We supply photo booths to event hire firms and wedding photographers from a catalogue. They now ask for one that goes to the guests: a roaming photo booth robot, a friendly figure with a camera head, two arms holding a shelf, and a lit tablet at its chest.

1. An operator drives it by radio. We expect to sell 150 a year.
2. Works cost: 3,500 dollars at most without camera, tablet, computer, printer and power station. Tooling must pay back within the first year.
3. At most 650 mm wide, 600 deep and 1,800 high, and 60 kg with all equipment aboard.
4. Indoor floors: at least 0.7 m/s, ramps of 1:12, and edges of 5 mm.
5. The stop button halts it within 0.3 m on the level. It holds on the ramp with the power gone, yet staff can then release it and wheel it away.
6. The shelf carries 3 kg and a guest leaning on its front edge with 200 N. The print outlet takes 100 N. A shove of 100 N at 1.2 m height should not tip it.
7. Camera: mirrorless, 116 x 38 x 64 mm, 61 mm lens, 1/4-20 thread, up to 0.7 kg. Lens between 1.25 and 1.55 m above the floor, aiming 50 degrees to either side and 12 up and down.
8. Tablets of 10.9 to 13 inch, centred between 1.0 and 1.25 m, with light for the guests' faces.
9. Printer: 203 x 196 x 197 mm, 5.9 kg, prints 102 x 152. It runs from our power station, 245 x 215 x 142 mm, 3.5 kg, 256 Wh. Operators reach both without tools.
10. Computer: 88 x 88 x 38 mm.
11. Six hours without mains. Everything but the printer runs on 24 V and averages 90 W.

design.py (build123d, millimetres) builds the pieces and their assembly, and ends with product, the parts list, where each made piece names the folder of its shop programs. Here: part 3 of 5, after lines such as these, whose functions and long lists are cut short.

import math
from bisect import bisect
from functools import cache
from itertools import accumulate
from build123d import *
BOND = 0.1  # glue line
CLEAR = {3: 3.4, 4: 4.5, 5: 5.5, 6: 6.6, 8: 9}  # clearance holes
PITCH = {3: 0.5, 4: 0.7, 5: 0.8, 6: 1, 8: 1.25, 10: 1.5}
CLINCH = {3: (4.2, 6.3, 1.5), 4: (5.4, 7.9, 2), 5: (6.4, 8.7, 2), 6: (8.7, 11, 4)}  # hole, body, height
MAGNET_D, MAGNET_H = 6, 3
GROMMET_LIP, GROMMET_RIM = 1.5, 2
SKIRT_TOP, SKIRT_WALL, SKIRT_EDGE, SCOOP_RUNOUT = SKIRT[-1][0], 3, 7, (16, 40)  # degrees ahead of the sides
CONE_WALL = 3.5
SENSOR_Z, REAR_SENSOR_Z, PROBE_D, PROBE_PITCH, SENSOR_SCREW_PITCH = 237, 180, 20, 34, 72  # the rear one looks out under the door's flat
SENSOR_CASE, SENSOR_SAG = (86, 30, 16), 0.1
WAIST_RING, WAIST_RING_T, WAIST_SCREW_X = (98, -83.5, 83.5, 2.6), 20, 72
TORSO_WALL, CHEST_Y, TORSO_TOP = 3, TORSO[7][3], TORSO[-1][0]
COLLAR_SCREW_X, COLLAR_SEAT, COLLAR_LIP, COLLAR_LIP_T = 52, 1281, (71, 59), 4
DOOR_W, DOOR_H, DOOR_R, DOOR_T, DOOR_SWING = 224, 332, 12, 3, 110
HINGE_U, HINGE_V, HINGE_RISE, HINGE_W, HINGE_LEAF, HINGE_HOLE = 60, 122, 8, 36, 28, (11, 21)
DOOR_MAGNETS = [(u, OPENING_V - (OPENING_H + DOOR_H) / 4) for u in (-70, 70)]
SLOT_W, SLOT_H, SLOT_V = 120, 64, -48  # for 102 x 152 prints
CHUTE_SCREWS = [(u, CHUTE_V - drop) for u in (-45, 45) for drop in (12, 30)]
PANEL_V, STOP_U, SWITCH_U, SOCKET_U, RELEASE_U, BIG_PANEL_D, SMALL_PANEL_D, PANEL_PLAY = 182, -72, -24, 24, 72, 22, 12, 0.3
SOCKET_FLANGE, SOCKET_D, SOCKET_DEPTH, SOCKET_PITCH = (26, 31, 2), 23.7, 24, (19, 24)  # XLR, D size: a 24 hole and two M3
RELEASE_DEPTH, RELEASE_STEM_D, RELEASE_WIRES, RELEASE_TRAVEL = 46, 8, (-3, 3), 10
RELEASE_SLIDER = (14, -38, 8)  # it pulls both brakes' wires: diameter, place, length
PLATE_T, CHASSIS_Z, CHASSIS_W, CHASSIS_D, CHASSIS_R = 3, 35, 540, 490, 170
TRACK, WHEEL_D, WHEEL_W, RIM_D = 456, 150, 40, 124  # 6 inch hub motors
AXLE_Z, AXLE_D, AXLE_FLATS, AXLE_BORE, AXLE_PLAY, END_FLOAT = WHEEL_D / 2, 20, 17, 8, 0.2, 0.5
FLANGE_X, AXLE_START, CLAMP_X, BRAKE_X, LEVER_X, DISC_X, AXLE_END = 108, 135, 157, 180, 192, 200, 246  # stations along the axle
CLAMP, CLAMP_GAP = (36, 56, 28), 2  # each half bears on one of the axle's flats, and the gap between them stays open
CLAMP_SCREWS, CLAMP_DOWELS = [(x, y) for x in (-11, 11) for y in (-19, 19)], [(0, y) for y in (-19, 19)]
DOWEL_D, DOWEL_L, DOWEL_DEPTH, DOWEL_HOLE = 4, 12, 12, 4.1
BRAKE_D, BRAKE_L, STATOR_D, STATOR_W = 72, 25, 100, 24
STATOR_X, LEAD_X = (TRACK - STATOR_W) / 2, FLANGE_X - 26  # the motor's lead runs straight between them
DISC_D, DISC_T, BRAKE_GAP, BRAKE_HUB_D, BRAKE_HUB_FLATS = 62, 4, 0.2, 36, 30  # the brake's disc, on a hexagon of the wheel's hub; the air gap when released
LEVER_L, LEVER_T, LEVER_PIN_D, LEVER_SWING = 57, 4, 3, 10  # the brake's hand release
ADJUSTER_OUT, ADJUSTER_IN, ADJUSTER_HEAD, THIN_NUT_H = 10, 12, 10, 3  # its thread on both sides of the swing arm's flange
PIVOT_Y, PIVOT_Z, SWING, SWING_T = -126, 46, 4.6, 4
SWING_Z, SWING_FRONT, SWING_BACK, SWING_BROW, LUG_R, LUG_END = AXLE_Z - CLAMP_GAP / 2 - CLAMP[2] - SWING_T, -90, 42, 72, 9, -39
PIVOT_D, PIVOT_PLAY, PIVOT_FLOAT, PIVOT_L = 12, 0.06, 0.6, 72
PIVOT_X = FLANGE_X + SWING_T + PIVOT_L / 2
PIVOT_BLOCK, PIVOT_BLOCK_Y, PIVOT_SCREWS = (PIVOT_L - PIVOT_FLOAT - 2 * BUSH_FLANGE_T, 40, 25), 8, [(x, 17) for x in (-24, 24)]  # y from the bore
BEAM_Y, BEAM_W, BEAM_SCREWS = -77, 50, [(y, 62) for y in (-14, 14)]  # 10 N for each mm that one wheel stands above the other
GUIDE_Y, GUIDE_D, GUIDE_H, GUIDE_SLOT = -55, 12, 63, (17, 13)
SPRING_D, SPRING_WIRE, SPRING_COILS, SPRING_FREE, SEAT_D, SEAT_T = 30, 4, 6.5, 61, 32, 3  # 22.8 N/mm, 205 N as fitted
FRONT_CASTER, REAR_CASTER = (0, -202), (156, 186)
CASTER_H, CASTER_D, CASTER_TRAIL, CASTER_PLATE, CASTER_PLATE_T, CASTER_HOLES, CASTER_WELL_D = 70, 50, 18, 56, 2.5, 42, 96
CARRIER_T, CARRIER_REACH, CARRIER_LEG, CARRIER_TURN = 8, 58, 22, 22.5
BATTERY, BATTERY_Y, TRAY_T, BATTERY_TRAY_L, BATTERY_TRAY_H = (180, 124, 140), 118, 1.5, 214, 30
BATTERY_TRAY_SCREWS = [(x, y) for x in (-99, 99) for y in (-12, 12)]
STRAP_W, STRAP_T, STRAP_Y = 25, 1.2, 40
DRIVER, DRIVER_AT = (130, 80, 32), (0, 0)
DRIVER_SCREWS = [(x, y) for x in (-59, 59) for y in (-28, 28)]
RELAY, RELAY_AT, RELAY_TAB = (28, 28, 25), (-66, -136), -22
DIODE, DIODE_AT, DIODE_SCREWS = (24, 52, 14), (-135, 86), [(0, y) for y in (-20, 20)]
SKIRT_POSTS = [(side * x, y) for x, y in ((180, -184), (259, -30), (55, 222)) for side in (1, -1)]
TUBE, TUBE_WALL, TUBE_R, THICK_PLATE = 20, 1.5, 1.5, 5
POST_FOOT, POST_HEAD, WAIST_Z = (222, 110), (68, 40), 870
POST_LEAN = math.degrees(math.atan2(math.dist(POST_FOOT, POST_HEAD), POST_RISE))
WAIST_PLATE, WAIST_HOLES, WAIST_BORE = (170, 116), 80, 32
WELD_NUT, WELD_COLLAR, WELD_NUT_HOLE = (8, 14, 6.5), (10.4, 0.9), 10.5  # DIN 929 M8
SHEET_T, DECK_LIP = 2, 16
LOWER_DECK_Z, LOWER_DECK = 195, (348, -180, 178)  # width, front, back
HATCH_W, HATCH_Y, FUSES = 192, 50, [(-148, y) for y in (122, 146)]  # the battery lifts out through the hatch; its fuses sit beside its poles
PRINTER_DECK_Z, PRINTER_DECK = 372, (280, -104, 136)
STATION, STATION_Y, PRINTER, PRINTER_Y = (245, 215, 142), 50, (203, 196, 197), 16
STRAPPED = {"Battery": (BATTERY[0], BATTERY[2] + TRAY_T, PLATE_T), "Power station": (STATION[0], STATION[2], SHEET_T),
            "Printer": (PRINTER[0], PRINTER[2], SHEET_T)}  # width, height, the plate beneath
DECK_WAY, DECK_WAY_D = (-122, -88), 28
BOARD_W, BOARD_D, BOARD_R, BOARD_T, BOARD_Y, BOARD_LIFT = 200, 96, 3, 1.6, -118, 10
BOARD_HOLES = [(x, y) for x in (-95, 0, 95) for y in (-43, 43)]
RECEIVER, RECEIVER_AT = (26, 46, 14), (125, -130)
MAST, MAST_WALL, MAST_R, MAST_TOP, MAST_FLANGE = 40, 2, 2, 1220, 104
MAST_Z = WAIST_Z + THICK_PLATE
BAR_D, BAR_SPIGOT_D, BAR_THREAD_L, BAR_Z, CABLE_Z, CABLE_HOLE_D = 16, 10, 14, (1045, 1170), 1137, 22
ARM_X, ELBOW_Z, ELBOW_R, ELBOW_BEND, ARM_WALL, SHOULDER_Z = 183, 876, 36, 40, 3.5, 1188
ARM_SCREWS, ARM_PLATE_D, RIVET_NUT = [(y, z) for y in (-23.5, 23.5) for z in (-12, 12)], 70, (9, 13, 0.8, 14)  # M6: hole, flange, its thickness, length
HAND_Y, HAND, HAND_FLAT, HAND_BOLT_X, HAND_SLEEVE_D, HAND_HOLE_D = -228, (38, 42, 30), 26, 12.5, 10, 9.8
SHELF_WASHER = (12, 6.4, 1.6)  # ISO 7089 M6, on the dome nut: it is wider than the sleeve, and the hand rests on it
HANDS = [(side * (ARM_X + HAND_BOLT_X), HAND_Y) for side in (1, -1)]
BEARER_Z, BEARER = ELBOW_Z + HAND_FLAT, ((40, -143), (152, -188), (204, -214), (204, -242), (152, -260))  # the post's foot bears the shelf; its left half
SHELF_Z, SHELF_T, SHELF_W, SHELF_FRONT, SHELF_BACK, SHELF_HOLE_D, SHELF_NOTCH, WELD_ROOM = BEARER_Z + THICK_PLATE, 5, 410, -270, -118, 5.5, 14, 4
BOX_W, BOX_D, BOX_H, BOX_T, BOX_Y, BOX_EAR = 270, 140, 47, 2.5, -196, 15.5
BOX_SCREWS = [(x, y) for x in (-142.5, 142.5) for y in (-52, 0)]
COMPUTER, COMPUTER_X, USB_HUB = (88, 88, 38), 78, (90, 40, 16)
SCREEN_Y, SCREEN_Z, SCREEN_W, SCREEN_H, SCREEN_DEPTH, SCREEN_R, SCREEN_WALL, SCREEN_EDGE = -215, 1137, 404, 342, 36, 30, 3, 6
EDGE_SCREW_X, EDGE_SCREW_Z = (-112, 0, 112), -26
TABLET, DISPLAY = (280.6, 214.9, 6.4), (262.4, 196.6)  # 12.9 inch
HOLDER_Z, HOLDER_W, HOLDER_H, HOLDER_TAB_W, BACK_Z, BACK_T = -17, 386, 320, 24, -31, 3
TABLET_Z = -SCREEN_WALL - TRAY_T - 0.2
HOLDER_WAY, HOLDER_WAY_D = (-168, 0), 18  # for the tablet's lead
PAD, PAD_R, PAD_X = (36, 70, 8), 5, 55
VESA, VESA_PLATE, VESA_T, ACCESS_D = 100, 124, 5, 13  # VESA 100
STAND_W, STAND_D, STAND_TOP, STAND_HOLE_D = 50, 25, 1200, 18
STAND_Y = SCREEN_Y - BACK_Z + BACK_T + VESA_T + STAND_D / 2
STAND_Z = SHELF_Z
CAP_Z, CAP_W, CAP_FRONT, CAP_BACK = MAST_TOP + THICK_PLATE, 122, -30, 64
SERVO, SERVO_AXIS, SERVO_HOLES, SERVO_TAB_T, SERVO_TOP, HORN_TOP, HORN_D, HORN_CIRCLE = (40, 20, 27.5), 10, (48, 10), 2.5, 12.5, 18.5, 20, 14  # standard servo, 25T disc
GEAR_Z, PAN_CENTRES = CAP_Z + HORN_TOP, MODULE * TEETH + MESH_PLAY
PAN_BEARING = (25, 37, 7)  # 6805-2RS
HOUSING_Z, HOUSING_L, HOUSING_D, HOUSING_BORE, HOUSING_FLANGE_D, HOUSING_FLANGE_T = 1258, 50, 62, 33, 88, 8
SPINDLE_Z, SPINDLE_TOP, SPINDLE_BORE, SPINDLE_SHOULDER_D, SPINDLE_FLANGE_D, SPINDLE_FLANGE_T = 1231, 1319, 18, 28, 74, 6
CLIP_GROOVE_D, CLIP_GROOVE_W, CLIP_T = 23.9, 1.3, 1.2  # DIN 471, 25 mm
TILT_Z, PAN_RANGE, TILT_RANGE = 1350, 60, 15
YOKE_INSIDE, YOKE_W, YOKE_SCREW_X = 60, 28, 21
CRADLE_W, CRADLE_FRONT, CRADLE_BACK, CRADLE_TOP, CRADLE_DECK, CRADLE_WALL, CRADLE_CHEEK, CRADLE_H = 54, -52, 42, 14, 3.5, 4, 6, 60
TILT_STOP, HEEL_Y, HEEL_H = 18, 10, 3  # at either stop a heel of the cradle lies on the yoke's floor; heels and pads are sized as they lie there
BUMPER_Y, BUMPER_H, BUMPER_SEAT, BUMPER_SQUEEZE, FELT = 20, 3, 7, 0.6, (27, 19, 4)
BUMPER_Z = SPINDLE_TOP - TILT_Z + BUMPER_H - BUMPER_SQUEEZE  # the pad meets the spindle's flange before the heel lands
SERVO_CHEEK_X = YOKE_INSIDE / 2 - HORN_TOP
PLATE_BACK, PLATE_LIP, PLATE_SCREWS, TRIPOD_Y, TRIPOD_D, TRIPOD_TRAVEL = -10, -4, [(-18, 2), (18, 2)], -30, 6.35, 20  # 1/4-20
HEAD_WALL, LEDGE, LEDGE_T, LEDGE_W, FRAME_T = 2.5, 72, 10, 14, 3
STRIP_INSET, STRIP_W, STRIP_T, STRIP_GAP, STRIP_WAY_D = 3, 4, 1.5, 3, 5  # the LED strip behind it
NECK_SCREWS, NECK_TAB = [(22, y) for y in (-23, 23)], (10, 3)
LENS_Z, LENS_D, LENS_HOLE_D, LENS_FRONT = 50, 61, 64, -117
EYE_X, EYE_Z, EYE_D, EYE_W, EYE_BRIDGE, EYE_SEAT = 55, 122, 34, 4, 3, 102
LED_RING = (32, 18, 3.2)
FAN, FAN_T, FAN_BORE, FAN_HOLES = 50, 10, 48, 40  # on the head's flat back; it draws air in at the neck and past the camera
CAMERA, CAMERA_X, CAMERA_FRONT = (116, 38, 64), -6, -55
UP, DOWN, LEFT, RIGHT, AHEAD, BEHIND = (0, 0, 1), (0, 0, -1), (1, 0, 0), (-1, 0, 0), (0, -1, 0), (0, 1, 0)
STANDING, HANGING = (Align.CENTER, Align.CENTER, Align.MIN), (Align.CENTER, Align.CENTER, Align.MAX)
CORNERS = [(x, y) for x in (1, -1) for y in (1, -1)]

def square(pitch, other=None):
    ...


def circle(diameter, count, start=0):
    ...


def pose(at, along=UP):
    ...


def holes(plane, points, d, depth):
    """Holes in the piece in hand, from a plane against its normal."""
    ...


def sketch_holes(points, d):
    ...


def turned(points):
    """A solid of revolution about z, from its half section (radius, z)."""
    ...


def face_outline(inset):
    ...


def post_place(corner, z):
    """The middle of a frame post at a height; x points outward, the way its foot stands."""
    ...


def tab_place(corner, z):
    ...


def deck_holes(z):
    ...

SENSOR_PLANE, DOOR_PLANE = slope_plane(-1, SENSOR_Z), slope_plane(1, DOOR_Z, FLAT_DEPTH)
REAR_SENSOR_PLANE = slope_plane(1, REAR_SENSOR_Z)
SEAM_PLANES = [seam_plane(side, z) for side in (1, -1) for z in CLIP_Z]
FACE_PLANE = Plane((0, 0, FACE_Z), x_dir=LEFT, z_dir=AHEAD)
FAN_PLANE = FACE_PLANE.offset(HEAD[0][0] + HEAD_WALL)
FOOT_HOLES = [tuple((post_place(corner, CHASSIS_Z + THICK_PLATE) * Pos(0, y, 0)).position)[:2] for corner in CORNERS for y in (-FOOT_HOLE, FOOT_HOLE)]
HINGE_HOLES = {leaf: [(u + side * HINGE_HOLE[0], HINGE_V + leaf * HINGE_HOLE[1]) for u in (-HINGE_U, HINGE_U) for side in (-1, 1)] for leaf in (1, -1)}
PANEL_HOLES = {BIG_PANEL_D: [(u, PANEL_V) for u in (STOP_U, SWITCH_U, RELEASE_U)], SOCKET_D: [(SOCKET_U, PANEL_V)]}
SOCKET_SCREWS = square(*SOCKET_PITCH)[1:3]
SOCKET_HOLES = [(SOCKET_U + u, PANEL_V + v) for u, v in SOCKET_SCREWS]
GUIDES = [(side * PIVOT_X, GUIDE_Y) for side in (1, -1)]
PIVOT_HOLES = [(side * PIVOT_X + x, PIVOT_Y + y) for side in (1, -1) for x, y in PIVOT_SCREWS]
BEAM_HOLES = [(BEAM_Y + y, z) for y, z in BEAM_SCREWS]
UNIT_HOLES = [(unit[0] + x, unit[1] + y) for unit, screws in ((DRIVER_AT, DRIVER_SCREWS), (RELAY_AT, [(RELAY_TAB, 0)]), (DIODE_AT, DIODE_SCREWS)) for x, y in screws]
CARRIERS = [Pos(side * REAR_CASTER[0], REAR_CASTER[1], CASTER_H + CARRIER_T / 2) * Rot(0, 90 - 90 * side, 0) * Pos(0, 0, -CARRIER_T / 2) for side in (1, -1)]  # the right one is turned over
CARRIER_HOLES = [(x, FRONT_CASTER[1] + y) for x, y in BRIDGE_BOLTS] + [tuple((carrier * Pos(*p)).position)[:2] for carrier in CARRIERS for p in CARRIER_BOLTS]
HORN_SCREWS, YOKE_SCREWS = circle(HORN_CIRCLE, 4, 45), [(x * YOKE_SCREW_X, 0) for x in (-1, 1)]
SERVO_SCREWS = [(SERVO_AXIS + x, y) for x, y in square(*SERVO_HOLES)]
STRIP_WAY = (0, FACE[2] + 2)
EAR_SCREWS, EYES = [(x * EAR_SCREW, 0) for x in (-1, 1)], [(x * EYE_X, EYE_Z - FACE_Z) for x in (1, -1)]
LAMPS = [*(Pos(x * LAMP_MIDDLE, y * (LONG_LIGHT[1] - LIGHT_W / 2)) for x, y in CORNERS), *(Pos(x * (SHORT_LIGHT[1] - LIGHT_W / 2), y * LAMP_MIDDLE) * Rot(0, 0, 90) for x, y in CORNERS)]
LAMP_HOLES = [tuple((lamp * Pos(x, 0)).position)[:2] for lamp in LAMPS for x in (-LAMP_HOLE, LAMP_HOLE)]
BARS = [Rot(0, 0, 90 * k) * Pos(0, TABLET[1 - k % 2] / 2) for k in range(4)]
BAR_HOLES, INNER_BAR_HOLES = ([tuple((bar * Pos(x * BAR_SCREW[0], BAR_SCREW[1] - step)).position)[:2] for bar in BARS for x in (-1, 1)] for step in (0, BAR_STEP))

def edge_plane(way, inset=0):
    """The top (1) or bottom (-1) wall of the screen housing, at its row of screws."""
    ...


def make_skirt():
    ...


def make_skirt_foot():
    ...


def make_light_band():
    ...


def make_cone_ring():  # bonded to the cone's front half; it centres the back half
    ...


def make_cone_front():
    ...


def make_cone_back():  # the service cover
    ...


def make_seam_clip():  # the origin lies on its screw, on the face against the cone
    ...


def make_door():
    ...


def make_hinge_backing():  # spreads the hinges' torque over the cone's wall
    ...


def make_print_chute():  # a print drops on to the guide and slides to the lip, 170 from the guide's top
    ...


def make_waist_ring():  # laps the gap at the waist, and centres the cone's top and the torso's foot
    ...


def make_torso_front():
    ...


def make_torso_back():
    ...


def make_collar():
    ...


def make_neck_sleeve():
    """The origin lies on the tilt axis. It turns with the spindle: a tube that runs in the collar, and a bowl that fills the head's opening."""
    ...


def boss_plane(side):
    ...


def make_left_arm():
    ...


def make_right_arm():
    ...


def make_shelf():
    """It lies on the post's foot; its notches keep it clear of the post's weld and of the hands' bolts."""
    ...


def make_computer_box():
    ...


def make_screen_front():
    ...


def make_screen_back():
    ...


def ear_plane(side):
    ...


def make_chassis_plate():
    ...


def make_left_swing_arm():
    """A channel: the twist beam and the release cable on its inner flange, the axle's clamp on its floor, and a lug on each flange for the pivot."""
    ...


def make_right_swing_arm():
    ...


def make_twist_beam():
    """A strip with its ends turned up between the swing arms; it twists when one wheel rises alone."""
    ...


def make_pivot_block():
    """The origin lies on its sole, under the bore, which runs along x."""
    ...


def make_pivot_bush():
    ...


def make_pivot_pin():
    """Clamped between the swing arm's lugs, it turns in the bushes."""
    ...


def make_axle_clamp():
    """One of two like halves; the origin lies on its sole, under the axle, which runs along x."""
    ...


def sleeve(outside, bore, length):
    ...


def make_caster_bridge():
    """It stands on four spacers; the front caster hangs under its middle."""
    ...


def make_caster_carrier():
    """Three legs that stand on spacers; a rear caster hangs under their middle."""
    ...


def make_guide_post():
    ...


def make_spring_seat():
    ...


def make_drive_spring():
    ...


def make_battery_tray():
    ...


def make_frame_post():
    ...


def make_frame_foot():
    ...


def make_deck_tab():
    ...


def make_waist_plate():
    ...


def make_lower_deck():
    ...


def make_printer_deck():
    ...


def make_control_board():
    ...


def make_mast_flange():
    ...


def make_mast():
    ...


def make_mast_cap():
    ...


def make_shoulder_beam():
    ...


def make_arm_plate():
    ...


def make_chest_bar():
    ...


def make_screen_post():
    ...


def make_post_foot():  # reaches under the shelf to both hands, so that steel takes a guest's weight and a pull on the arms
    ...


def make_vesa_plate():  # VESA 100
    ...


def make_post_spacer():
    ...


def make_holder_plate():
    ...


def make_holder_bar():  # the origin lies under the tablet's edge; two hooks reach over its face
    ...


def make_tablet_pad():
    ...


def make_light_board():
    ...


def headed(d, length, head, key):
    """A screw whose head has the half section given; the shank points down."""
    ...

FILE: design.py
@cache
def cap_screw(d, length):
    r, key = {3: (2.75, 2.5), 4: (3.5, 3), 5: (4.25, 4), 6: (5, 5), 8: (6.5, 6)}[d]
    return headed(d, length, [(r, 0), (r, 0.9 * d), (0.9 * r, d)], key)


@cache
def button_screw(d, length):
    r, key = {3: (2.85, 2), 4: (3.8, 2.5), 5: (4.75, 3), 6: (5.25, 4)}[d]
    return headed(d, length, [(r, 0), (r, 0.08 * d), (0.85 * r, 0.3 * d), (0.5 * r, 0.55 * d)], key)


@cache
def sunk_screw(d, length):
    with BuildPart() as screw:
        add(turned([(0, -length), (d / 2 - 0.4, -length), (d / 2, 0.4 - length), (d / 2, -0.62 * d), (1.12 * d, 0), (0, 0)]))
        with BuildSketch():
            RegularPolygon(0.31 * d, 6, major_radius=False)
        extrude(amount=-0.4 * d, mode=Mode.SUBTRACT)
    return screw.part


@cache
def tapping_screw(length):
    return turned([(0, -length), (0.3, -length), (1.45, 2.3 - length), (1.45, 0), (2.75, 0), (2.75, 1.4), (1.8, 2.4), (0, 2.4)])


@cache
def dowel(d, length):
    return turned([(0, 0), (0.4 * d, 0), (d / 2, 0.1 * d), (d / 2, length - 0.1 * d), (0.4 * d, length), (0, length)])


@cache
def set_screw(d, length):
    return turned([(0, -length), (0.38 * d, -length), (d / 2, 0.12 * d - length), (d / 2, 0), (0, 0)])


@cache
def nut(d, flats, height, crown=0):
    with BuildPart() as body:
        with BuildSketch():
            RegularPolygon(flats / 2, 6, major_radius=False)
        extrude(amount=height)
        if crown:
            Cylinder(0.47 * flats, height + crown, align=STANDING)
        holes(Plane.XY.offset(height + crown), [(0, 0)], d, height + crown)
    return body.part


def make_dome_nut():
    with BuildPart() as dome:
        add(nut(6, 10, 4.8, 2.4))
        with Locations((0, 0, 7.2)):
            Sphere(4.7, arc_size1=0, align=STANDING)
    return dome.part


def make_weld_nut():
    with BuildPart() as body:
        add(nut(*WELD_NUT))
        add(Pos(0, 0, -WELD_COLLAR[1]) * sleeve(WELD_COLLAR[0], WELD_NUT[0], WELD_COLLAR[1]))
    return body.part


@cache
def clinch_nut(d):
    hole, body, height = CLINCH[d]
    return turned([(d / 2, -0.9), (hole / 2, -0.9), (hole / 2, 0), (body / 2, 0), (body / 2, height), (d / 2, height)])


def make_rivet_nut():
    hole, flange, t, length = RIVET_NUT
    return turned([(3, -length), (hole / 2, -length), (hole / 2, 0), (flange / 2, 0), (flange / 2, t), (3, t)])


@cache
def insert(d, length):
    return turned([(d / 2, -length), (d / 2 + 0.5, -length), (d / 2 + 0.5, 0), (d / 2, 0)])


@cache
def hex_standoff(d, flats, length, stud):
    with BuildPart() as post:
        with BuildSketch():
            RegularPolygon(flats / 2, 6, major_radius=False)
        extrude(amount=length)
        Cylinder(d / 2, stud, align=HANGING)
        holes(Plane.XY.offset(length), [(0, 0)], d, 3 * d)
    return post.part


@cache
def grommet(hole, wall):
    """For a wall that lies under z = 0."""
    r, bore, rim = hole / 2, hole / 2 - GROMMET_RIM, hole / 2 + GROMMET_RIM
    return turned([(bore, GROMMET_LIP), (rim, GROMMET_LIP), (rim, 0), (r, 0), (r, -wall), (rim, -wall), (rim, -wall - GROMMET_LIP), (bore, -wall - GROMMET_LIP)])


def cable_bush(hole, length):
    r, bore = hole / 2 + 0.03, hole / 2 - GROMMET_RIM
    return turned([(bore + 1, GROMMET_LIP), (r + GROMMET_RIM, GROMMET_LIP), (r + GROMMET_RIM, 0), (r, 0), (r, 1 - length), (r - 0.5, -length), (bore + 0.5, -length), (bore, 1 - length), (bore, 0)])


def race(bearing):
    return bearing[0] + 0.32 * (bearing[1] - bearing[0])


@cache
def inner_ring(bearing):
    return sleeve(race(bearing), bearing[0], bearing[2])


@cache
def outer_ring(bearing, flange=None):
    with BuildPart() as ring:
        add(sleeve(bearing[1], race(bearing) + 0.2, bearing[2]))
        if flange:
            add(sleeve(flange[0], bearing[1] - 1, flange[1]))
    return ring.part


def make_magnet():
    with BuildPart() as magnet:
        Cylinder(MAGNET_D / 2, MAGNET_H, align=STANDING)
    return magnet.part


def make_circlip():
    with BuildPart() as clip:
        add(sleeve(SPINDLE_SHOULDER_D + 0.6, CLIP_GROOVE_D, CLIP_T))
        Box(2, SPINDLE_SHOULDER_D, 2 * CLIP_T + 1, align=(Align.CENTER, Align.MIN, Align.CENTER), mode=Mode.SUBTRACT)
    return clip.part


# Bought units

def case(sizes, r):
    with BuildPart() as unit:
        with BuildSketch():
            RectangleRounded(sizes[0], sizes[1], r)
        extrude(amount=sizes[2])
        chamfer(unit.faces().sort_by(Axis.Z)[-1].edges(), 1)
    return unit.part


def make_hub_motor():
    """The hub motor's fixed part, along z from the robot's middle: its hollow axle with two flats for the clamp, then the brake's body and the stator, both keyed on it."""
    axle, r, room, mouth, end = AXLE_D / 2, BRAKE_D / 2, DISC_D / 2 + 0.5, BRAKE_HUB_D / 2 + 0.5, BRAKE_X + BRAKE_L
    armature, plate = (DISC_X + side * (DISC_T + BRAKE_GAP) / 2 for side in (-1, 1))
    with BuildPart() as motor:
        add(turned([(0, AXLE_START), (axle - 0.5, AXLE_START), (axle, AXLE_START + 0.5), (axle, AXLE_END), (0, AXLE_END)]))
        # The brake's springs press its armature on the disc, and the disc on the end plate. It is drawn released, with coil, springs, armature and plate as one body
        add(turned([(axle, BRAKE_X), (r - 1, BRAKE_X), (r, BRAKE_X + 1), (r, end), (mouth, end), (mouth, plate), (room, plate), (room, armature), (axle, armature)]))
        with Locations((0, 0, TRACK / 2)):
            Cylinder(STATOR_D / 2, STATOR_W)
        holes(Plane((0, 0, AXLE_START), z_dir=DOWN), [(0, 0)], AXLE_BORE, STATOR_X - AXLE_START)  # the motor's lead
        for side in (1, -1):
            with Locations((0, side * (AXLE_FLATS + AXLE_D) / 2, CLAMP_X)):
                Box(AXLE_D, AXLE_D, CLAMP[0] + 2 * END_FLOAT, mode=Mode.SUBTRACT)
            holes(Plane((side * r, 0, LEVER_X), z_dir=(side, 0, 0)), [(0, 0)], LEVER_PIN_D + 0.1, 5.1)
    return motor.part


def make_hub_motor_shell():  # it turns on the axle and carries the tyre; its covers are dished, and the inner one's hub reaches into the brake
    rim, bore, side, end = RIM_D / 2, AXLE_D / 2 + 0.05, WHEEL_W / 2, AXLE_END - TRACK / 2 + 0.1
    cover = [(rim, side), (rim - 8, side), (rim - 10, side - 2), (28, side - 2), (24, side + 2)]
    room, wide, shoulder = STATOR_D / 2 + 1, STATOR_W / 2 + 1, DISC_X + DISC_T / 2 + END_FLOAT - TRACK / 2
    with BuildPart() as shell:
        add(turned([(0, end), (bore, end), (bore, wide), (room, wide), (room, -wide), (bore, -wide), (bore, shoulder), (BRAKE_HUB_D / 2, shoulder), (BRAKE_HUB_D / 2, -side - 2),
                    *((r, -z) for r, z in cover[::-1]), *cover, (0, side + 2)]))
        with BuildSketch(Plane.XY.offset(shoulder)):
            RegularPolygon(BRAKE_HUB_FLATS / 2, 6, major_radius=False)
            Circle(bore, mode=Mode.SUBTRACT)
        extrude(amount=-DISC_T)
    return shell.part


def make_brake_disc():  # lined on both faces; it turns with the wheel's hub and floats along its hexagon
    with BuildPart() as disc:
        with BuildSketch():
            Circle(DISC_D / 2)
            RegularPolygon(BRAKE_HUB_FLATS / 2 + 0.05, 6, major_radius=False, mode=Mode.SUBTRACT)
        extrude(amount=DISC_T / 2, both=True)
    return disc.part


def make_brake_lever():  # a stirrup on two pins; tipped inward, it lifts the brake's armature, and the brake's springs bring it back
    inside = BRAKE_D / 2 + 1.5
    with BuildPart() as lever:
        with BuildSketch():
            SlotArc(Edge.make_circle(inside + 3, start_angle=0, end_angle=180), 6)
            SlotCenterPoint((0, (inside + 5 + LEVER_L) / 2), (0, LEVER_L), 9)
        extrude(amount=LEVER_T / 2, both=True)
        for side in (1, -1):
            with BuildSketch(Plane.YZ.offset(side * (BRAKE_D / 2 - 5))):
                Circle(LEVER_PIN_D / 2)
            extrude(amount=side * 9)
    return lever.part


def make_cable_adjuster():
    top = ADJUSTER_OUT + ADJUSTER_HEAD
    return turned([(1.25, -ADJUSTER_IN), (3, -ADJUSTER_IN), (3, ADJUSTER_OUT), (4.5, ADJUSTER_OUT), (4.5, top), (1.25, top)])


def make_release_barrel():
    r, (slider, low, length) = BIG_PANEL_D / 2, RELEASE_SLIDER
    room, stem, high = slider / 2 + 0.05, RELEASE_STEM_D / 2 + 0.05, low + length + RELEASE_TRAVEL
    with BuildPart() as barrel:
        add(turned([(0, -RELEASE_DEPTH), (r - 1, -RELEASE_DEPTH), (r - 1, -12), (r, -12), (r, 0), (r + 3, 0), (r + 3, 2), (r - 2, 3), (stem, 3), (stem, high), (room, high), (room, low), (0, low)]))
        holes(Plane.XY.offset(low), [(u, 0) for u in RELEASE_WIRES], 2, RELEASE_DEPTH)
    return barrel.part


def make_release_knob():
    stem, (slider, low, length) = RELEASE_STEM_D / 2, RELEASE_SLIDER
    return turned([(0, low), (slider / 2, low), (slider / 2, low + length), (stem, low + length), (stem, 14), (16, 18), (16, 24), (14, 26), (0, 26)])


def make_wheel_tread():
    with BuildPart() as tread:
        Cylinder(WHEEL_D / 2, WHEEL_W)
        fillet(tread.edges().filter_by(GeomType.CIRCLE), 6)
        Cylinder(RIM_D / 2, WHEEL_W, mode=Mode.SUBTRACT)
    return tread.part


def make_caster_plate():
    with BuildPart() as plate:
        with BuildSketch():
            RectangleRounded(CASTER_PLATE, CASTER_PLATE, 6)
            sketch_holes(square(CASTER_HOLES), CLEAR[5])
        extrude(amount=-CASTER_PLATE_T)
        Cylinder(20, 9, align=HANGING)
        holes(Plane.XY.offset(-3), [(0, 0)], 12.1, 6)
    return plate.part


def make_caster_fork():
    axle = (CASTER_TRAIL, CASTER_D / 2 - CASTER_H)
    with BuildPart() as fork:
        with Locations((0, 0, -9)):
            Cylinder(19, 6, align=HANGING)
            Cylinder(6, 6, align=STANDING)
        for side in (1, -1):
            with BuildSketch(Plane.YZ.offset(side * 10)):
                Polygon((-14, -14), (14, -14), (axle[0] + 7, axle[1]), (axle[0] - 6, axle[1] - 3), align=None)
                with Locations(axle):
                    Circle(7)
            extrude(amount=side * 2.5)
        with BuildSketch(Plane.YZ):
            with Locations(axle):
                Circle(4)
        extrude(amount=14, both=True)
    return fork.part


def make_caster_wheel():
    with BuildPart() as wheel:
        Cylinder(CASTER_D / 2, 19.6)
        fillet(wheel.edges().filter_by(GeomType.CIRCLE), 4)
        Cylinder(4.05, 20, mode=Mode.SUBTRACT)
    return wheel.part


def make_motor_driver():
    with BuildPart() as driver:
        add(case((DRIVER[0], DRIVER[1], 3), 4))
        add(case((DRIVER[0] - 26, DRIVER[1], DRIVER[2]), 3))
        with Locations((0, 0, DRIVER[2])), GridLocations(8, 0, 11, 1):
            Box(4, DRIVER[1] - 20, 6, align=HANGING, mode=Mode.SUBTRACT)
        holes(Plane.XY.offset(3), DRIVER_SCREWS, CLEAR[4], 3)
    return driver.part


def make_drive_relay():
    with BuildPart() as relay:
        add(case(RELAY, 2))
        with BuildSketch():
            with Locations((RELAY_TAB / 2, 0)):
                SlotCenterToCenter(-RELAY_TAB, 14)
            sketch_holes([(RELAY_TAB, 0)], CLEAR[4])
        extrude(amount=3)
    return relay.part


def make_charge_diode():
    with BuildPart() as diode:
        add(case((DIODE[0], DIODE[1], 3), 4))
        add(case((DIODE[0], DIODE[1] / 2, DIODE[2]), 2))
        holes(Plane.XY.offset(3), DIODE_SCREWS, CLEAR[4], 3)
    return diode.part


def make_charging_socket():  # its three contacts lie sunk in the insulator
    face = Plane.XY.offset(SOCKET_FLANGE[2])
    with BuildPart() as socket:
        with BuildSketch():
            RectangleRounded(*SOCKET_FLANGE[:2], 3.5)
            sketch_holes(SOCKET_SCREWS, 3.2)
        extrude(amount=SOCKET_FLANGE[2])
        add(turned([(0, 0), (SOCKET_D / 2, 0), (SOCKET_D / 2, 4 - SOCKET_DEPTH), (SOCKET_D / 2 - 4, -SOCKET_DEPTH), (0, -SOCKET_DEPTH)]))
        with BuildSketch(face):
            Circle(9.6)
            Circle(7.8, mode=Mode.SUBTRACT)
        extrude(amount=-16, mode=Mode.SUBTRACT)
        holes(face, circle(8, 4, 180)[:3], 2.5, 14)
    return socket.part


def make_head_fan():
    with BuildPart() as fan:
        with BuildSketch():
            RectangleRounded(FAN, FAN, 4)
            Circle(FAN_BORE / 2, mode=Mode.SUBTRACT)
            Circle(FAN / 5)
            with PolarLocations(FAN / 3, 7):
                Rectangle(FAN / 3 + 2, 1.5, rotation=35)
            RectangleRounded(FAN, FAN, 4, mode=Mode.INTERSECT)
            sketch_holes(square(FAN_HOLES), CLEAR[3])
        extrude(amount=FAN_T)
    return fan.part


def make_power_station():
    with BuildPart() as station:
        add(case(STATION, 14))
        with Locations((0, STATION[1] / 2, STATION[2] - 26)):
            Box(150, 2, 36, mode=Mode.SUBTRACT)  # its switch, display and charging inlet
    return station.part


def make_printer():
    with BuildPart() as printer:
        add(case(PRINTER, 8))
        with Locations((0, PRINTER[1] / 2, 80)):
            Box(SLOT_W, 40, 8, mode=Mode.SUBTRACT)
    return printer.part


@cache
def strap(load):
    """A webbing loop across a load and the plate under it, which leaves the load's front and back free; its buckle lies on top."""
    width, height, plate = STRAPPED[load]
    with BuildPart() as loop:
        with BuildSketch(Plane.XZ):
            with Locations((0, (height - plate) / 2)):
                RectangleRounded(width + 2 * STRAP_T, height + plate + 2 * STRAP_T, STRAP_T)
                Rectangle(width, height + plate, mode=Mode.SUBTRACT)
        extrude(amount=STRAP_W / 2, both=True)
        with Locations((0, 0, height)):
            Box(36, STRAP_W + 5, 7, align=STANDING)
    return loop.part


def make_sensor():
    behind = -CONE_WALL - SENSOR_SAG
    screws = [(x * SENSOR_SCREW_PITCH / 2, 0) for x in (-1, 1)]
    with BuildPart() as sensor:
        with Locations((0, 0, behind - 1)):
            Box(*SENSOR_CASE, align=HANGING)
            with Locations(*screws):
                Cylinder(3.5, 1, align=STANDING)
            with Locations(*[(x * PROBE_PITCH / 2, 0) for x in (-1, 1)]):
                Cylinder(PROBE_D / 2 - 0.3, CONE_WALL + 0.5, align=STANDING)
        holes(Plane.XY.offset(behind), screws, 3, 8)
    return sensor.part


@cache
def panel_part(d, depth, knob_d, knob_h):
    """A round part for a panel hole: flange and knob in front, thread and contacts behind."""
    r, knob = d / 2, knob_d / 2
    return turned([(0, -depth), (r - 1, -depth), (r - 1, -12), (r, -12), (r, 0), (r + 3, 0), (r + 3, 2), (r - 2, 3), (r - 2, knob_h / 2 + 2),
                   (knob, knob_h / 2 + 2), (knob, knob_h), (knob - 2, knob_h + 2), (0, knob_h + 2)])


def hinge_leaf(way, low, knuckles):
    with BuildPart() as leaf:
        with Locations((0, way * (HINGE_LEAF + 4.5) / 2, low - HINGE_RISE)):
            Box(HINGE_W, HINGE_LEAF - 4.5, HINGE_RISE - 3 - low, align=STANDING)
        for u, width in knuckles:
            with BuildSketch(Plane.YZ.offset(u)):
                Circle(4)
                Polygon((0, 0), (0, -4), (way * 6, -5), (way * 6, -3), align=None)
            extrude(amount=width / 2, both=True)
        holes(Plane.XY.offset(-3), [(u * HINGE_HOLE[0], way * HINGE_HOLE[1]) for u in (-1, 1)], CLEAR[4], HINGE_RISE)
    return leaf.part


def make_hinge_base():
    with BuildPart() as base:
        add(hinge_leaf(1, 0, [(u * 13.5, 9) for u in (-1, 1)]))
        holes(Plane.YZ.offset(HINGE_W / 2), [(0, 0)], 4.05, HINGE_W)
    return base.part


def make_hinge_flap():
    with BuildPart() as flap:
        add(hinge_leaf(-1, DOOR_T, [(0, 17.8)]))
        Cylinder(2, HINGE_W, rotation=(0, 90, 0))
    return flap.part


def make_servo():
    """The origin lies on the shaft, under the tabs."""
    with BuildPart() as servo:
        with Locations((SERVO_AXIS, 0, -SERVO[2])):
            Box(SERVO[0], SERVO[1], SERVO[2] + SERVO_TOP - 2, align=STANDING)
        with Locations((SERVO_AXIS, 0, 0)):
            Box(SERVO_HOLES[0] + 6, SERVO[1] - 1, SERVO_TAB_T, align=STANDING)
        Cylinder(7, SERVO_TOP, align=STANDING)
        holes(Plane.XY.offset(SERVO_TAB_T), SERVO_SCREWS, CLEAR[3], SERVO_TAB_T)
        holes(Plane.XY.offset(SERVO_TOP), [(0, 0)], 6, 8)
    return servo.part


def make_servo_output():
    with BuildPart() as output:
        add(turned([(0, SERVO_TOP - 8), (2.97, SERVO_TOP - 8), (2.97, SERVO_TOP + 0.5), (4.5, SERVO_TOP + 0.5), (4.5, HORN_TOP - 3), (HORN_D / 2, HORN_TOP - 3), (HORN_D / 2, HORN_TOP), (0, HORN_TOP)]))
        holes(Plane.XY.offset(HORN_TOP), HORN_SCREWS, 3, 3)
    return output.part


def make_tablet():
    with BuildPart() as tablet:
        with BuildSketch():
            RectangleRounded(TABLET[0], TABLET[1], 16)
        extrude(amount=-TABLET[2])
        Box(DISPLAY[0] + 2, DISPLAY[1] + 2, 1, align=HANGING, mode=Mode.SUBTRACT)
    return tablet.part


def make_display():
    with BuildPart() as display:
        Box(*DISPLAY, 1, align=HANGING)
    return display.part


def make_camera():
    base = CRADLE_TOP + SHEET_T
    with BuildPart() as camera:
        with BuildSketch(Plane.XY.offset(base)):
            with Locations((CAMERA_X, CAMERA_FRONT + CAMERA[1] / 2)):
                RectangleRounded(CAMERA[0], CAMERA[1], 6)
            with Locations((CAMERA_X - CAMERA[0] / 2 + 13, CAMERA_FRONT + 2)):
                RectangleRounded(26, 30, 10)
        extrude(amount=CAMERA[2])
        with BuildSketch(Plane.XY.offset(base + CAMERA[2])):
            with Locations((0, CAMERA_FRONT + CAMERA[1] / 2)):
                RectangleRounded(46, CAMERA[1] - 2, 8)
        extrude(amount=20, taper=15)
        holes(Plane((0, TRIPOD_Y, base), z_dir=DOWN), [(0, 0)], TRIPOD_D, 6)
    return camera.part


def make_lens():
    r, length = LENS_D / 2, CAMERA_FRONT - LENS_FRONT
    return turned([(0, 0), (r, 0), (r, length - 1), (r - 1, length), (r - 4, length), (r - 4, length - 2), (r - 10, length - 3), (r - 10, length - 5), (r - 17, length - 7),
                   (r - 15, length - 7), (r - 15, length - 8), (0, length - 8)])


def make_lens_glass():
    length, rim = CAMERA_FRONT - LENS_FRONT, LENS_D / 2 - 15
    with BuildPart() as glass:
        with BuildSketch(Plane.XZ):
            with BuildLine():
                Polyline((0, length - 4), (0, length - 8), (rim, length - 8), (rim, length - 7), (12, length - 7))
                TangentArc((0, length - 4), (12, length - 7), tangent=(1, 0))
            make_face()
        revolve(axis=Axis.Z)
    return glass.part


def make_led_ring():
    with BuildPart() as ring:
        add(sleeve(LED_RING[0], LED_RING[1], BOARD_T))
        with PolarLocations((LED_RING[0] + LED_RING[1]) / 4, 8):
            Box(5, 5, LED_RING[2], align=STANDING)
    return ring.part


def make_rim_light():
    with BuildPart() as strip:
        with BuildSketch(Plane.XY.offset(LEDGE - STRIP_W - 0.5)):
            add(face_outline(STRIP_INSET - STRIP_T - BOND))
            add(face_outline(STRIP_INSET - BOND), mode=Mode.SUBTRACT)
            with Locations(STRIP_WAY):
                Rectangle(STRIP_GAP, 5 * STRIP_INSET, mode=Mode.SUBTRACT)
        extrude(amount=STRIP_W, dir=UP)
    return strip.part


def make_post_plug():
    with BuildPart() as plug:
        add(case((STAND_W, STAND_D, 3), 2))
        Box(STAND_W - 2 * TUBE_WALL + 0.08, STAND_D - 2 * TUBE_WALL + 0.08, 10, align=HANGING)
    return plug.part


def copies(shape, places):
    return [place * shape for place in places]


def on(frame, points, z, along=UP):
    """Places at points of a frame, at one height, each with its z along a direction."""
    return [frame * pose((*point, z), along) for point in points]


def names(piece, count, share=0):
    """The names of so many copies; share picks a later lot of as many."""
    return [f"{piece}-{share * count + k + 1}" for k in range(count)]


def put(what, way=None, travel=60):
    what = [what] if isinstance(what, str) else what
    return {"put": what, "from": list(way), "travel": travel} if way else {"put": what}


def group(name, *steps):
    return {"group": name, "steps": list(steps)}


def pairs(first, second, how):
    """Joins between each of some copies and one other, or as many others."""
    return [[a, second if isinstance(second, str) else second[k * len(second) // len(first)], how] for k, a in enumerate(first)]


def lead(d, colour, *way, bend=None):
    """A cable in straight runs with rounded corners, of the radius bend if it has one; a body's name in the way holds for the points after it."""
    body, stations, through = "chassis", [], []
    for item in way:
        if isinstance(item, str):
            body = item
        else:
            stations.append((body, Vector(item)))
    runs = [b - a for (_, a), (_, b) in zip(stations, stations[1:])]
    for k, (body, point) in enumerate(stations):
        before, after = runs[max(k - 1, 0)], runs[min(k, len(runs) - 1)]
        ease = min(before.length * (0.9 if k == 1 else 0.49), after.length * (0.9 if k == len(runs) - 1 else 0.49), 4.5 * d)
        if bend:
            ease = bend * math.tan(math.radians(before.get_angle(after)) / 2)
        for run, share in ((before, -1), (after, 1)) if 0 < k < len(runs) else ((after, 0),):
            through.append([body, list(point + run.normalized() * ease * share), list(run.normalized())])
    return {"d": d, "finish": f"{colour} rubber", "through": through}


def bowden(sheath, start, end):
    """A sheath, and the wire that runs through it from a point of one body to a point of another."""
    way = sheath["through"]
    wire = [[start[0], list(start[1]), way[0][2]], *way, [end[0], list(end[1]), way[-1][2]]]
    return [sheath, {"d": 1.5, "finish": "stainless steel", "through": wire}]


def at(frame, *points):
    return [tuple((frame * Pos(*point)).position) for point in points]


def thread(d, start, end, male=False, pitch=None):
    return {"male": male, "d": d, "pitch": pitch or PITCH[d], "from": list(start), "to": list(end)}


if __name__ == "__main__":
    world, sides, under = Location(), (1, -1), CHASSIS_Z - PLATE_T
    drives = [Rot(0, 0, 90 - 90 * side) * Plane.YZ.location * Pos(0, AXLE_Z, 0) for side in sides]  # z outward along the axle, y up
    pivots = [Plane((side * PIVOT_X, PIVOT_Y, PIVOT_Z), z_dir=(side, 0, 0)).location for side in sides]  # z outward along the pin
    casters = [Pos(*FRONT_CASTER), *(Pos(side * REAR_CASTER[0], REAR_CASTER[1]) for side in sides)]
    clamps = [Pos(side * CLAMP_X, 0, SWING_Z + SWING_T) for side in sides]
    flanges = [pose((side * FLANGE_X, 0, AXLE_Z), (-side, 0, 0)) for side in sides]  # z inward along the axle
    adjusters = [Pos(0, 0, LEVER_L) * flange for flange in flanges]

    battery, driver, relay, diode = Pos(0, BATTERY_Y, CHASSIS_Z), Pos(*DRIVER_AT, CHASSIS_Z), Pos(*RELAY_AT, CHASSIS_Z), Pos(*DIODE_AT, CHASSIS_Z)
    station, printer = Pos(0, STATION_Y, LOWER_DECK_Z + SHEET_T), Pos(0, PRINTER_Y, PRINTER_DECK_Z + SHEET_T)
    board, decks = Pos(0, BOARD_Y, LOWER_DECK_Z + BOARD_LIFT), (LOWER_DECK_Z, PRINTER_DECK_Z)
    straps, fuses = [Pos(0, y * STRAP_Y, 0) for y in sides], on(world, FUSES, LOWER_DECK_Z + SHEET_T)
    door, sensor, rear_sensor = DOOR_PLANE.location, SENSOR_PLANE.location, REAR_SENSOR_PLANE.location
    seam_clips = [plane.offset(-CONE_WALL - BOND).location for plane in SEAM_PLANES]
    hinges = [door * Pos(u, HINGE_V, HINGE_RISE) for u in (-HINGE_U, HINGE_U)]
    elbows = [Pos(side * ARM_X, 0, ELBOW_Z) for side in sides]
    bosses = [elbow * boss_plane(side).location for elbow, side in zip(elbows, sides)]
    forward, box, stand = Plane.XZ.location, Pos(0, BOX_Y, BEARER_Z - BOX_H), Pos(0, STAND_Y, STAND_Z)
    screen, edge_screws = Pos(0, SCREEN_Y, SCREEN_Z) * forward, [(x, 0) for x in EDGE_SCREW_X]
    pan_servo, collar_screws = Pos(0, PAN_CENTRES, CAP_Z), [(x * COLLAR_SCREW_X, 0) for x in sides]
    pan_bearings = [Pos(0, 0, HOUSING_Z), Pos(0, 0, HOUSING_Z + HOUSING_L - PAN_BEARING[2])]
    head = Pos(0, 0, TILT_Z)
    fan = head * FAN_PLANE.location
    tilt_servo, tilt_pin = head * Plane.YZ.offset(SERVO_CHEEK_X).location, head * Plane.YZ.offset(-YOKE_INSIDE / 2).location
    bumpers = [head * Rot(side * TILT_STOP, 0, 0) * Pos((CRADLE_CHEEK - CRADLE_W) / 2, side * BUMPER_Y, BUMPER_Z) for side in sides]
    face, lens, ears = head * FACE_PLANE.location, head * pose((0, CAMERA_FRONT, LENS_Z), AHEAD), [head * ear_plane(side).location for side in sides]
    eye_lights = on(face, EYES, EYE_SEAT - LED_RING[2] - 1)

    assembly = Compound(children=[
        Pos(0, 0, under) * make_chassis_plate(),  # Chassis plate-1
        make_left_swing_arm(),  # Left swing arm-1
        make_right_swing_arm(),  # Right swing arm-1
        *copies(make_pivot_block(), [Pos(side * PIVOT_X, PIVOT_Y, CHASSIS_Z) for side in sides]),  # Pivot block
        *copies(button_screw(6, 12), on(world, PIVOT_HOLES, under, DOWN)),  # Pivot block screw
        *copies(make_pivot_bush(), [p * pose((0, 0, way * PIVOT_BLOCK[0] / 2), (0, 0, way)) for p in pivots for way in sides]),  # Pivot bush
        *copies(make_pivot_pin(), [p * Pos(0, 0, -PIVOT_L / 2) for p in pivots]),  # Pivot pin
        *copies(button_screw(6, 12), [p * pose((0, 0, way * (PIVOT_L / 2 + SWING_T)), (0, 0, way)) for p in pivots for way in sides]),  # Pivot screw
        *copies(make_hub_motor(), drives),  # Hub motor
        *copies(make_hub_motor_shell(), [d * Pos(0, 0, TRACK / 2) for d in drives]),  # Hub motor shell
        *copies(make_wheel_tread(), [d * Pos(0, 0, TRACK / 2) for d in drives]),  # Wheel tread
        *copies(make_brake_disc(), [d * Pos(0, 0, DISC_X) for d in drives]),  # Brake disc
        *copies(make_brake_lever(), [d * Pos(0, 0, LEVER_X) for d in drives]),  # Brake lever
        *copies(make_axle_clamp(), [half for c in clamps for half in (c, c * Pos(0, 0, 2 * CLAMP[2] + CLAMP_GAP) * Rot(180, 0, 0))]),  # Axle clamp
        *copies(dowel(DOWEL_D, DOWEL_L), [p for c in clamps for p in on(c, CLAMP_DOWELS, -SWING_T)]),  # Clamp dowel
        *copies(clinch_nut(6), [p for c in clamps for p in on(c, CLAMP_SCREWS, -SWING_T, DOWN)]),  # Clamp nut
        *copies(cap_screw(6, 70), [p for c in clamps for p in on(c, CLAMP_SCREWS, 2 * CLAMP[2] + CLAMP_GAP)]),  # Clamp bolt
        *copies(grommet(CABLE_HOLE_D, SWING_T), flanges),  # Motor grommet
        *copies(make_cable_adjuster(), adjusters),  # Cable adjuster
        *copies(nut(6, 10, THIN_NUT_H), [a * Pos(0, 0, z) for a in adjusters for z in (0, -SWING_T - THIN_NUT_H)]),  # Adjuster nut
        Pos(0, BEAM_Y, 0) * make_twist_beam(),  # Twist beam-1
        *copies(clinch_nut(6), [pose((side * (FLANGE_X + SWING_T), *p), (side, 0, 0)) for side in sides for p in BEAM_HOLES]),  # Beam nut
        *copies(cap_screw(6, 12), [pose((side * (FLANGE_X - PLATE_T), *p), (-side, 0, 0)) for side in sides for p in BEAM_HOLES]),  # Beam screw
        *copies(make_guide_post(), on(world, GUIDES, CHASSIS_Z)),  # Guide post
        *copies(button_screw(6, 12), on(world, GUIDES, under, DOWN)),  # Guide screw
        *copies(make_drive_spring(), on(world, GUIDES, SWING_Z + SWING_T)),  # Drive spring
        *copies(make_spring_seat(), on(world, GUIDES, CHASSIS_Z + GUIDE_H)),  # Spring seat
        *copies(cap_screw(5, 16), on(world, GUIDES, CHASSIS_Z + GUIDE_H + SEAT_T)),  # Seat screw
        *copies(make_caster_plate(), [c * Pos(0, 0, CASTER_H) for c in casters]),  # Caster plate
        *copies(make_caster_fork(), [c * Pos(0, 0, CASTER_H) for c in casters]),  # Caster fork
        *copies(make_caster_wheel(), [c * pose((0, CASTER_TRAIL, CASTER_D / 2), LEFT) for c in casters]),  # Caster wheel
        *copies(button_screw(5, 10), [p for c in casters for p in on(c, square(CASTER_HOLES), CASTER_H - CASTER_PLATE_T, DOWN)]),  # Caster screw
        casters[0] * Pos(0, 0, CASTER_H) * make_caster_bridge(),  # Caster bridge-1
        *copies(make_caster_carrier(), CARRIERS),  # Caster carrier
        *copies(sleeve(12, 6.4, CASTER_H - CHASSIS_Z), on(world, CARRIER_HOLES, CHASSIS_Z)),  # Carrier spacer
        *copies(clinch_nut(6), on(world, CARRIER_HOLES, under, DOWN)),  # Carrier nut
        *copies(cap_screw(6, 50), on(world, CARRIER_HOLES, CASTER_H + CARRIER_T)),  # Carrier bolt
        battery * make_battery_tray(),  # Battery tray-1
        *copies(clinch_nut(5), on(battery, BATTERY_TRAY_SCREWS, -PLATE_T, DOWN)),  # Tray nut
        *copies(button_screw(5, 8), on(battery, BATTERY_TRAY_SCREWS, TRAY_T)),  # Tray screw
        battery * Pos(0, 0, TRAY_T) * case(BATTERY, 6),  # Battery-1
        *copies(strap("Battery"), [battery * s for s in straps]),  # Battery strap
        driver * make_motor_driver(),  # Motor driver-1
        relay * make_drive_relay(),  # Drive relay-1
        diode * make_charge_diode(),  # Charge diode-1
        *copies(clinch_nut(4), on(world, UNIT_HOLES, under, DOWN)),  # Driver nut
        *copies(cap_screw(4, 10), on(world, UNIT_HOLES, CHASSIS_Z + 3)),  # Driver screw
        *copies(make_frame_post(), [post_place(c, CHASSIS_Z + THICK_PLATE) * Rot(0, -POST_LEAN, 0) for c in CORNERS]),  # Frame post
        *copies(make_frame_foot(), [post_place(c, CHASSIS_Z + THICK_PLATE) * Pos(0, 0, -THICK_PLATE) for c in CORNERS]),  # Frame foot
        *copies(clinch_nut(6), on(world, FOOT_HOLES, under, DOWN)),  # Foot nut
        *copies(cap_screw(6, 12), on(world, FOOT_HOLES, CHASSIS_Z + THICK_PLATE)),  # Foot screw
        *copies(make_deck_tab(), [tab_place(c, z) * Pos(0, 0, -PLATE_T) for z in decks for c in CORNERS]),  # Deck tab
        Pos(0, 0, WAIST_Z - THICK_PLATE) * make_waist_plate(),  # Waist plate-1
        pose((0, 0, WAIST_Z - THICK_PLATE), DOWN) * cable_bush(WAIST_BORE, 11),  # Waist bush-1
        *copies(make_weld_nut(), on(world, square(WAIST_HOLES), WAIST_Z - THICK_PLATE, DOWN)),  # Weld nut
        Pos(0, 0, LOWER_DECK_Z) * make_lower_deck(),  # Lower deck-1
        Pos(*DECK_WAY, LOWER_DECK_Z + SHEET_T) * grommet(DECK_WAY_D, SHEET_T),  # Deck grommet-1
        Pos(0, 0, PRINTER_DECK_Z) * make_printer_deck(),  # Printer deck-1
        *copies(clinch_nut(5), [p for z in decks for p in on(world, deck_holes(z), z + SHEET_T)]),  # Deck nut
        *copies(cap_screw(5, 10), [p for z in decks for p in on(world, deck_holes(z), z - PLATE_T, DOWN)]),  # Deck screw
        *copies(sleeve(4.2, 3, BOARD_LIFT), on(board, BOARD_HOLES, -BOARD_LIFT)),  # Board standoff
        board * make_control_board(),  # Control board-1
        *copies(button_screw(3, 6), on(board, BOARD_HOLES, BOARD_T)),  # Board screw
        Pos(*RECEIVER_AT, LOWER_DECK_Z + SHEET_T) * case(RECEIVER, 3),  # Radio receiver-1
        fuses[0] * panel_part(SMALL_PANEL_D, 38, 11, 10),  # Fuse holder-1
        fuses[1] * panel_part(SMALL_PANEL_D, 38, 11, 10),  # Charge fuse holder-1
        station * make_power_station(),  # Power station-1
        *copies(strap("Power station"), [station * s for s in straps]),  # Station strap
        printer * make_printer(),  # Printer-1
        *copies(strap("Printer"), [printer * s for s in straps]),  # Printer strap
        make_skirt(),  # Skirt-1
        make_skirt_foot(),  # Skirt foot-1
        make_light_band(),  # Light band-1
        *copies(hex_standoff(5, 8, SKIRT_TOP - SKIRT_WALL - CHASSIS_Z, 10), on(world, SKIRT_POSTS, SKIRT_TOP - SKIRT_WALL, DOWN)),  # Skirt post
        *copies(button_screw(5, 12), on(world, SKIRT_POSTS, under, DOWN)),  # Skirt screw
        Pos(0, 0, SKIRT_TOP) * make_cone_ring(),  # Cone ring-1
        *copies(insert(5, 7), on(world, SKIRT_POSTS, SKIRT_TOP, DOWN)),  # Ring insert
        make_cone_front(),  # Cone front-1
        make_cone_back(),  # Cone back-1
        *copies(make_seam_clip(), seam_clips),  # Seam clip
        *copies(clinch_nut(4), [clip * pose((0, 0, -TRAY_T), DOWN) for clip in seam_clips]),  # Seam nut
        *copies(sunk_screw(4, 8), [plane.location for plane in SEAM_PLANES]),  # Seam screw
        *copies(make_sensor(), [sensor, rear_sensor]),  # Obstacle sensor
        *copies(button_screw(3, 10), [p for s in (sensor, rear_sensor) for p in on(s, [(x * SENSOR_SCREW_PITCH / 2, 0) for x in sides], -SENSOR_SAG)]),  # Sensor screw
        door * make_door(),  # Door-1
        door * Pos(0, 0, DOOR_T) * make_print_chute(),  # Print chute-1
        *copies(make_hinge_base(), hinges),  # Hinge base
        *copies(make_hinge_flap(), hinges),  # Hinge flap
        door * Pos(0, 0, -CONE_WALL - SHEET_T) * make_hinge_backing(),  # Hinge backing-1
        *copies(button_screw(4, 20), on(door, HINGE_HOLES[1], HINGE_RISE - 3)),  # Hinge screw
        *copies(nut(4, 7, 3.2, 1.8), on(door, HINGE_HOLES[1], -CONE_WALL - SHEET_T, DOWN)),  # Hinge nut
        *copies(button_screw(4, 12), on(door, HINGE_HOLES[-1], HINGE_RISE - 3) + on(door, CHUTE_SCREWS, DOOR_T + SHEET_T)),  # Door screw
        *copies(nut(4, 7, 3.2, 1.8), on(door, HINGE_HOLES[-1] + CHUTE_SCREWS, 0, DOWN)),  # Door nut
        *copies(make_magnet(), on(door, DOOR_MAGNETS, 0) + on(door, DOOR_MAGNETS, -MAGNET_H)),  # Door magnet
        door * Pos(STOP_U, PANEL_V) * panel_part(BIG_PANEL_D, 40, 36, 20),  # Stop button-1
        door * Pos(SWITCH_U, PANEL_V) * panel_part(BIG_PANEL_D, 40, 20, 12),  # Main switch-1
        door * Pos(RELEASE_U, PANEL_V) * make_release_barrel(),  # Release barrel-1
        door * Pos(RELEASE_U, PANEL_V) * make_release_knob(),  # Release knob-1
        door * Pos(SOCKET_U, PANEL_V) * make_charging_socket(),  # Charging socket-1
        *copies(button_screw(3, 12), on(door, SOCKET_HOLES, SOCKET_FLANGE[2])),  # Socket screw
        *copies(nut(3, 5.5, 2.4, 1.6), on(door, SOCKET_HOLES, -CONE_WALL, DOWN)),  # Socket nut
        *copies(nut(BIG_PANEL_D, 27, 4), on(door, PANEL_HOLES[BIG_PANEL_D], -CONE_WALL, DOWN)),  # Large panel nut
        *copies(nut(SMALL_PANEL_D, 15, 3), on(world, FUSES, LOWER_DECK_Z, DOWN)),  # Small panel nut
        Pos(0, 0, WAIST_Z) * make_waist_ring(),  # Waist ring-1
        *copies(button_screw(5, 25), on(world, [(x * WAIST_SCREW_X, 0) for x in sides], WAIST_Z + WAIST_RING_T)),  # Waist screw
        Pos(0, 0, WAIST_Z) * make_mast_flange(),  # Mast flange-1
        *copies(cap_screw(8, 20), on(world, square(WAIST_HOLES), MAST_Z)),  # Mast screw
        Pos(0, 0, MAST_Z) * make_mast(),  # Mast-1
        *copies(grommet(CABLE_HOLE_D, MAST_WALL), [pose((0, y * MAST / 2, CABLE_Z), (0, y, 0)) for y in (-1, 1)]),  # Mast grommet
        Pos(0, 0, MAST_TOP) * make_mast_cap(),  # Mast cap-1
        *copies(make_shoulder_beam(), [pose((side * MAST / 2, 0, SHOULDER_Z), (side, 0, 0)) for side in sides]),  # Shoulder beam
        *copies(make_arm_plate(), [boss * Pos(0, 0, RIVET_NUT[2]) for boss in bosses]),  # Arm plate
        *copies(make_chest_bar(), [pose((0, y * MAST / 2, z), (0, y, 0)) for y in (-1, 1) for z in BAR_Z]),  # Chest bar
        make_torso_front(),  # Torso front-1
        make_torso_back(),  # Torso back-1
        *copies(button_screw(6, 12), on(forward, [(0, z) for z in BAR_Z], -CHEST_Y, DOWN)),  # Torso screw
        *copies(hex_standoff(4, 7, TORSO_TOP - CAP_Z, 6), on(world, collar_screws, CAP_Z)),  # Collar post
        make_collar(),  # Collar-1
        *copies(button_screw(4, 12), on(world, collar_screws, COLLAR_SEAT)),  # Collar screw
        head * make_neck_sleeve(),  # Neck sleeve-1
        *copies(button_screw(4, 8), on(world, NECK_SCREWS, SPINDLE_TOP + NECK_TAB[1])),  # Neck screw
        elbows[0] * make_left_arm(),  # Left arm-1
        elbows[1] * make_right_arm(),  # Right arm-1
        *copies(make_rivet_nut(), [p for boss in bosses for p in on(boss, ARM_SCREWS, 0)]),  # Arm nut
        *copies(cap_screw(6, 16), [p for boss in bosses for p in on(boss, ARM_SCREWS, RIVET_NUT[2] + THICK_PLATE)]),  # Arm screw
        *copies(sleeve(HAND_SLEEVE_D, 6.4, 2 * HAND_FLAT), on(world, HANDS, ELBOW_Z - HAND_FLAT)),  # Hand sleeve
        Pos(0, 0, SHELF_Z) * make_shelf(),  # Shelf-1
        *copies(sleeve(*SHELF_WASHER), on(world, HANDS, ELBOW_Z - HAND_FLAT, DOWN)),  # Shelf washer
        *copies(button_screw(6, 65), on(world, HANDS, SHELF_Z)),  # Shelf bolt
        *copies(make_dome_nut(), on(world, HANDS, ELBOW_Z - HAND_FLAT - SHELF_WASHER[2], DOWN)),  # Dome nut
        box * make_computer_box(),  # Computer box-1
        *copies(sleeve(9, 4.3, 0.8), on(box, BOX_SCREWS, BOX_H + THICK_PLATE + SHELF_T)),  # Box washer
        *copies(button_screw(4, 16), on(box, BOX_SCREWS, BOX_H + THICK_PLATE + SHELF_T + 0.8)),  # Box screw
        *copies(clinch_nut(4), on(box, BOX_SCREWS, BOX_H - BOX_T, DOWN)),  # Box nut
        box * Pos(COMPUTER_X, 0, BOX_T) * case(COMPUTER, 8),  # Computer-1
        box * Pos(-COMPUTER_X, 0, BOX_T) * case(USB_HUB, 4),  # USB hub-1
        stand * make_screen_post(),  # Screen post-1
        Pos(0, 0, BEARER_Z) * make_post_foot(),  # Post foot-1
        Pos(0, STAND_Y, STAND_TOP) * make_post_plug(),  # Post plug-1
        pose((0, STAND_Y + STAND_D / 2, CABLE_Z), BEHIND) * grommet(CABLE_HOLE_D, TUBE_WALL),  # Post grommet-1
        *copies(make_post_spacer(), on(forward, [(0, z) for z in BAR_Z], CHEST_Y)),  # Post spacer
        *copies(cap_screw(6, 70), on(forward, [(0, z) for z in BAR_Z], TUBE_WALL - STAND_Y - STAND_D / 2)),  # Post bolt
        screen * Pos(0, 0, BACK_Z - BACK_T - VESA_T) * make_vesa_plate(),  # VESA plate-1
        screen * Pos(0, 0, BACK_Z - BACK_T) * make_screen_back(),  # Screen back-1
        screen * Pos(0, 0, BACK_Z) * cable_bush(CABLE_HOLE_D, 10),  # Screen bush-1
        *copies(sleeve(15, 5.3, HOLDER_Z - SHEET_T - BACK_Z), on(screen, square(VESA), BACK_Z)),  # Holder spacer
        screen * make_holder_plate(),  # Holder plate-1
        screen * Pos(*HOLDER_WAY, HOLDER_Z) * grommet(HOLDER_WAY_D, SHEET_T),  # Holder grommet-1
        *copies(button_screw(5, 22), on(screen, square(VESA), HOLDER_Z)),  # Holder screw
        *copies(make_holder_bar(), [screen * bar * Pos(0, 0, HOLDER_Z) for bar in BARS]),  # Holder bar
        *copies(clinch_nut(3), on(screen, BAR_HOLES + INNER_BAR_HOLES + LAMP_HOLES, HOLDER_Z - SHEET_T, DOWN)),  # Holder nut
        *copies(clinch_nut(3), [p for way in sides for p in on(screen * edge_plane(way).location, edge_screws, -SCREEN_WALL - SHEET_T, DOWN)]),  # Edge nut
        *copies(button_screw(3, 6), on(screen, BAR_HOLES, HOLDER_Z + TRAY_T)),  # Bar screw
        *copies(make_tablet_pad(), on(screen, [(x * PAD_X, 0) for x in sides], HOLDER_Z)),  # Tablet pad
        *copies(make_light_board(), [screen * lamp * Pos(0, 0, HOLDER_Z) for lamp in LAMPS]),  # Light board
        *copies(button_screw(3, 6), on(screen, LAMP_HOLES, HOLDER_Z + BOARD_T)),  # Light screw
        screen * Pos(0, 0, TABLET_Z) * make_tablet(),  # Tablet-1
        screen * Pos(0, 0, TABLET_Z) * make_display(),  # Tablet display-1
        screen * make_screen_front(),  # Screen front-1
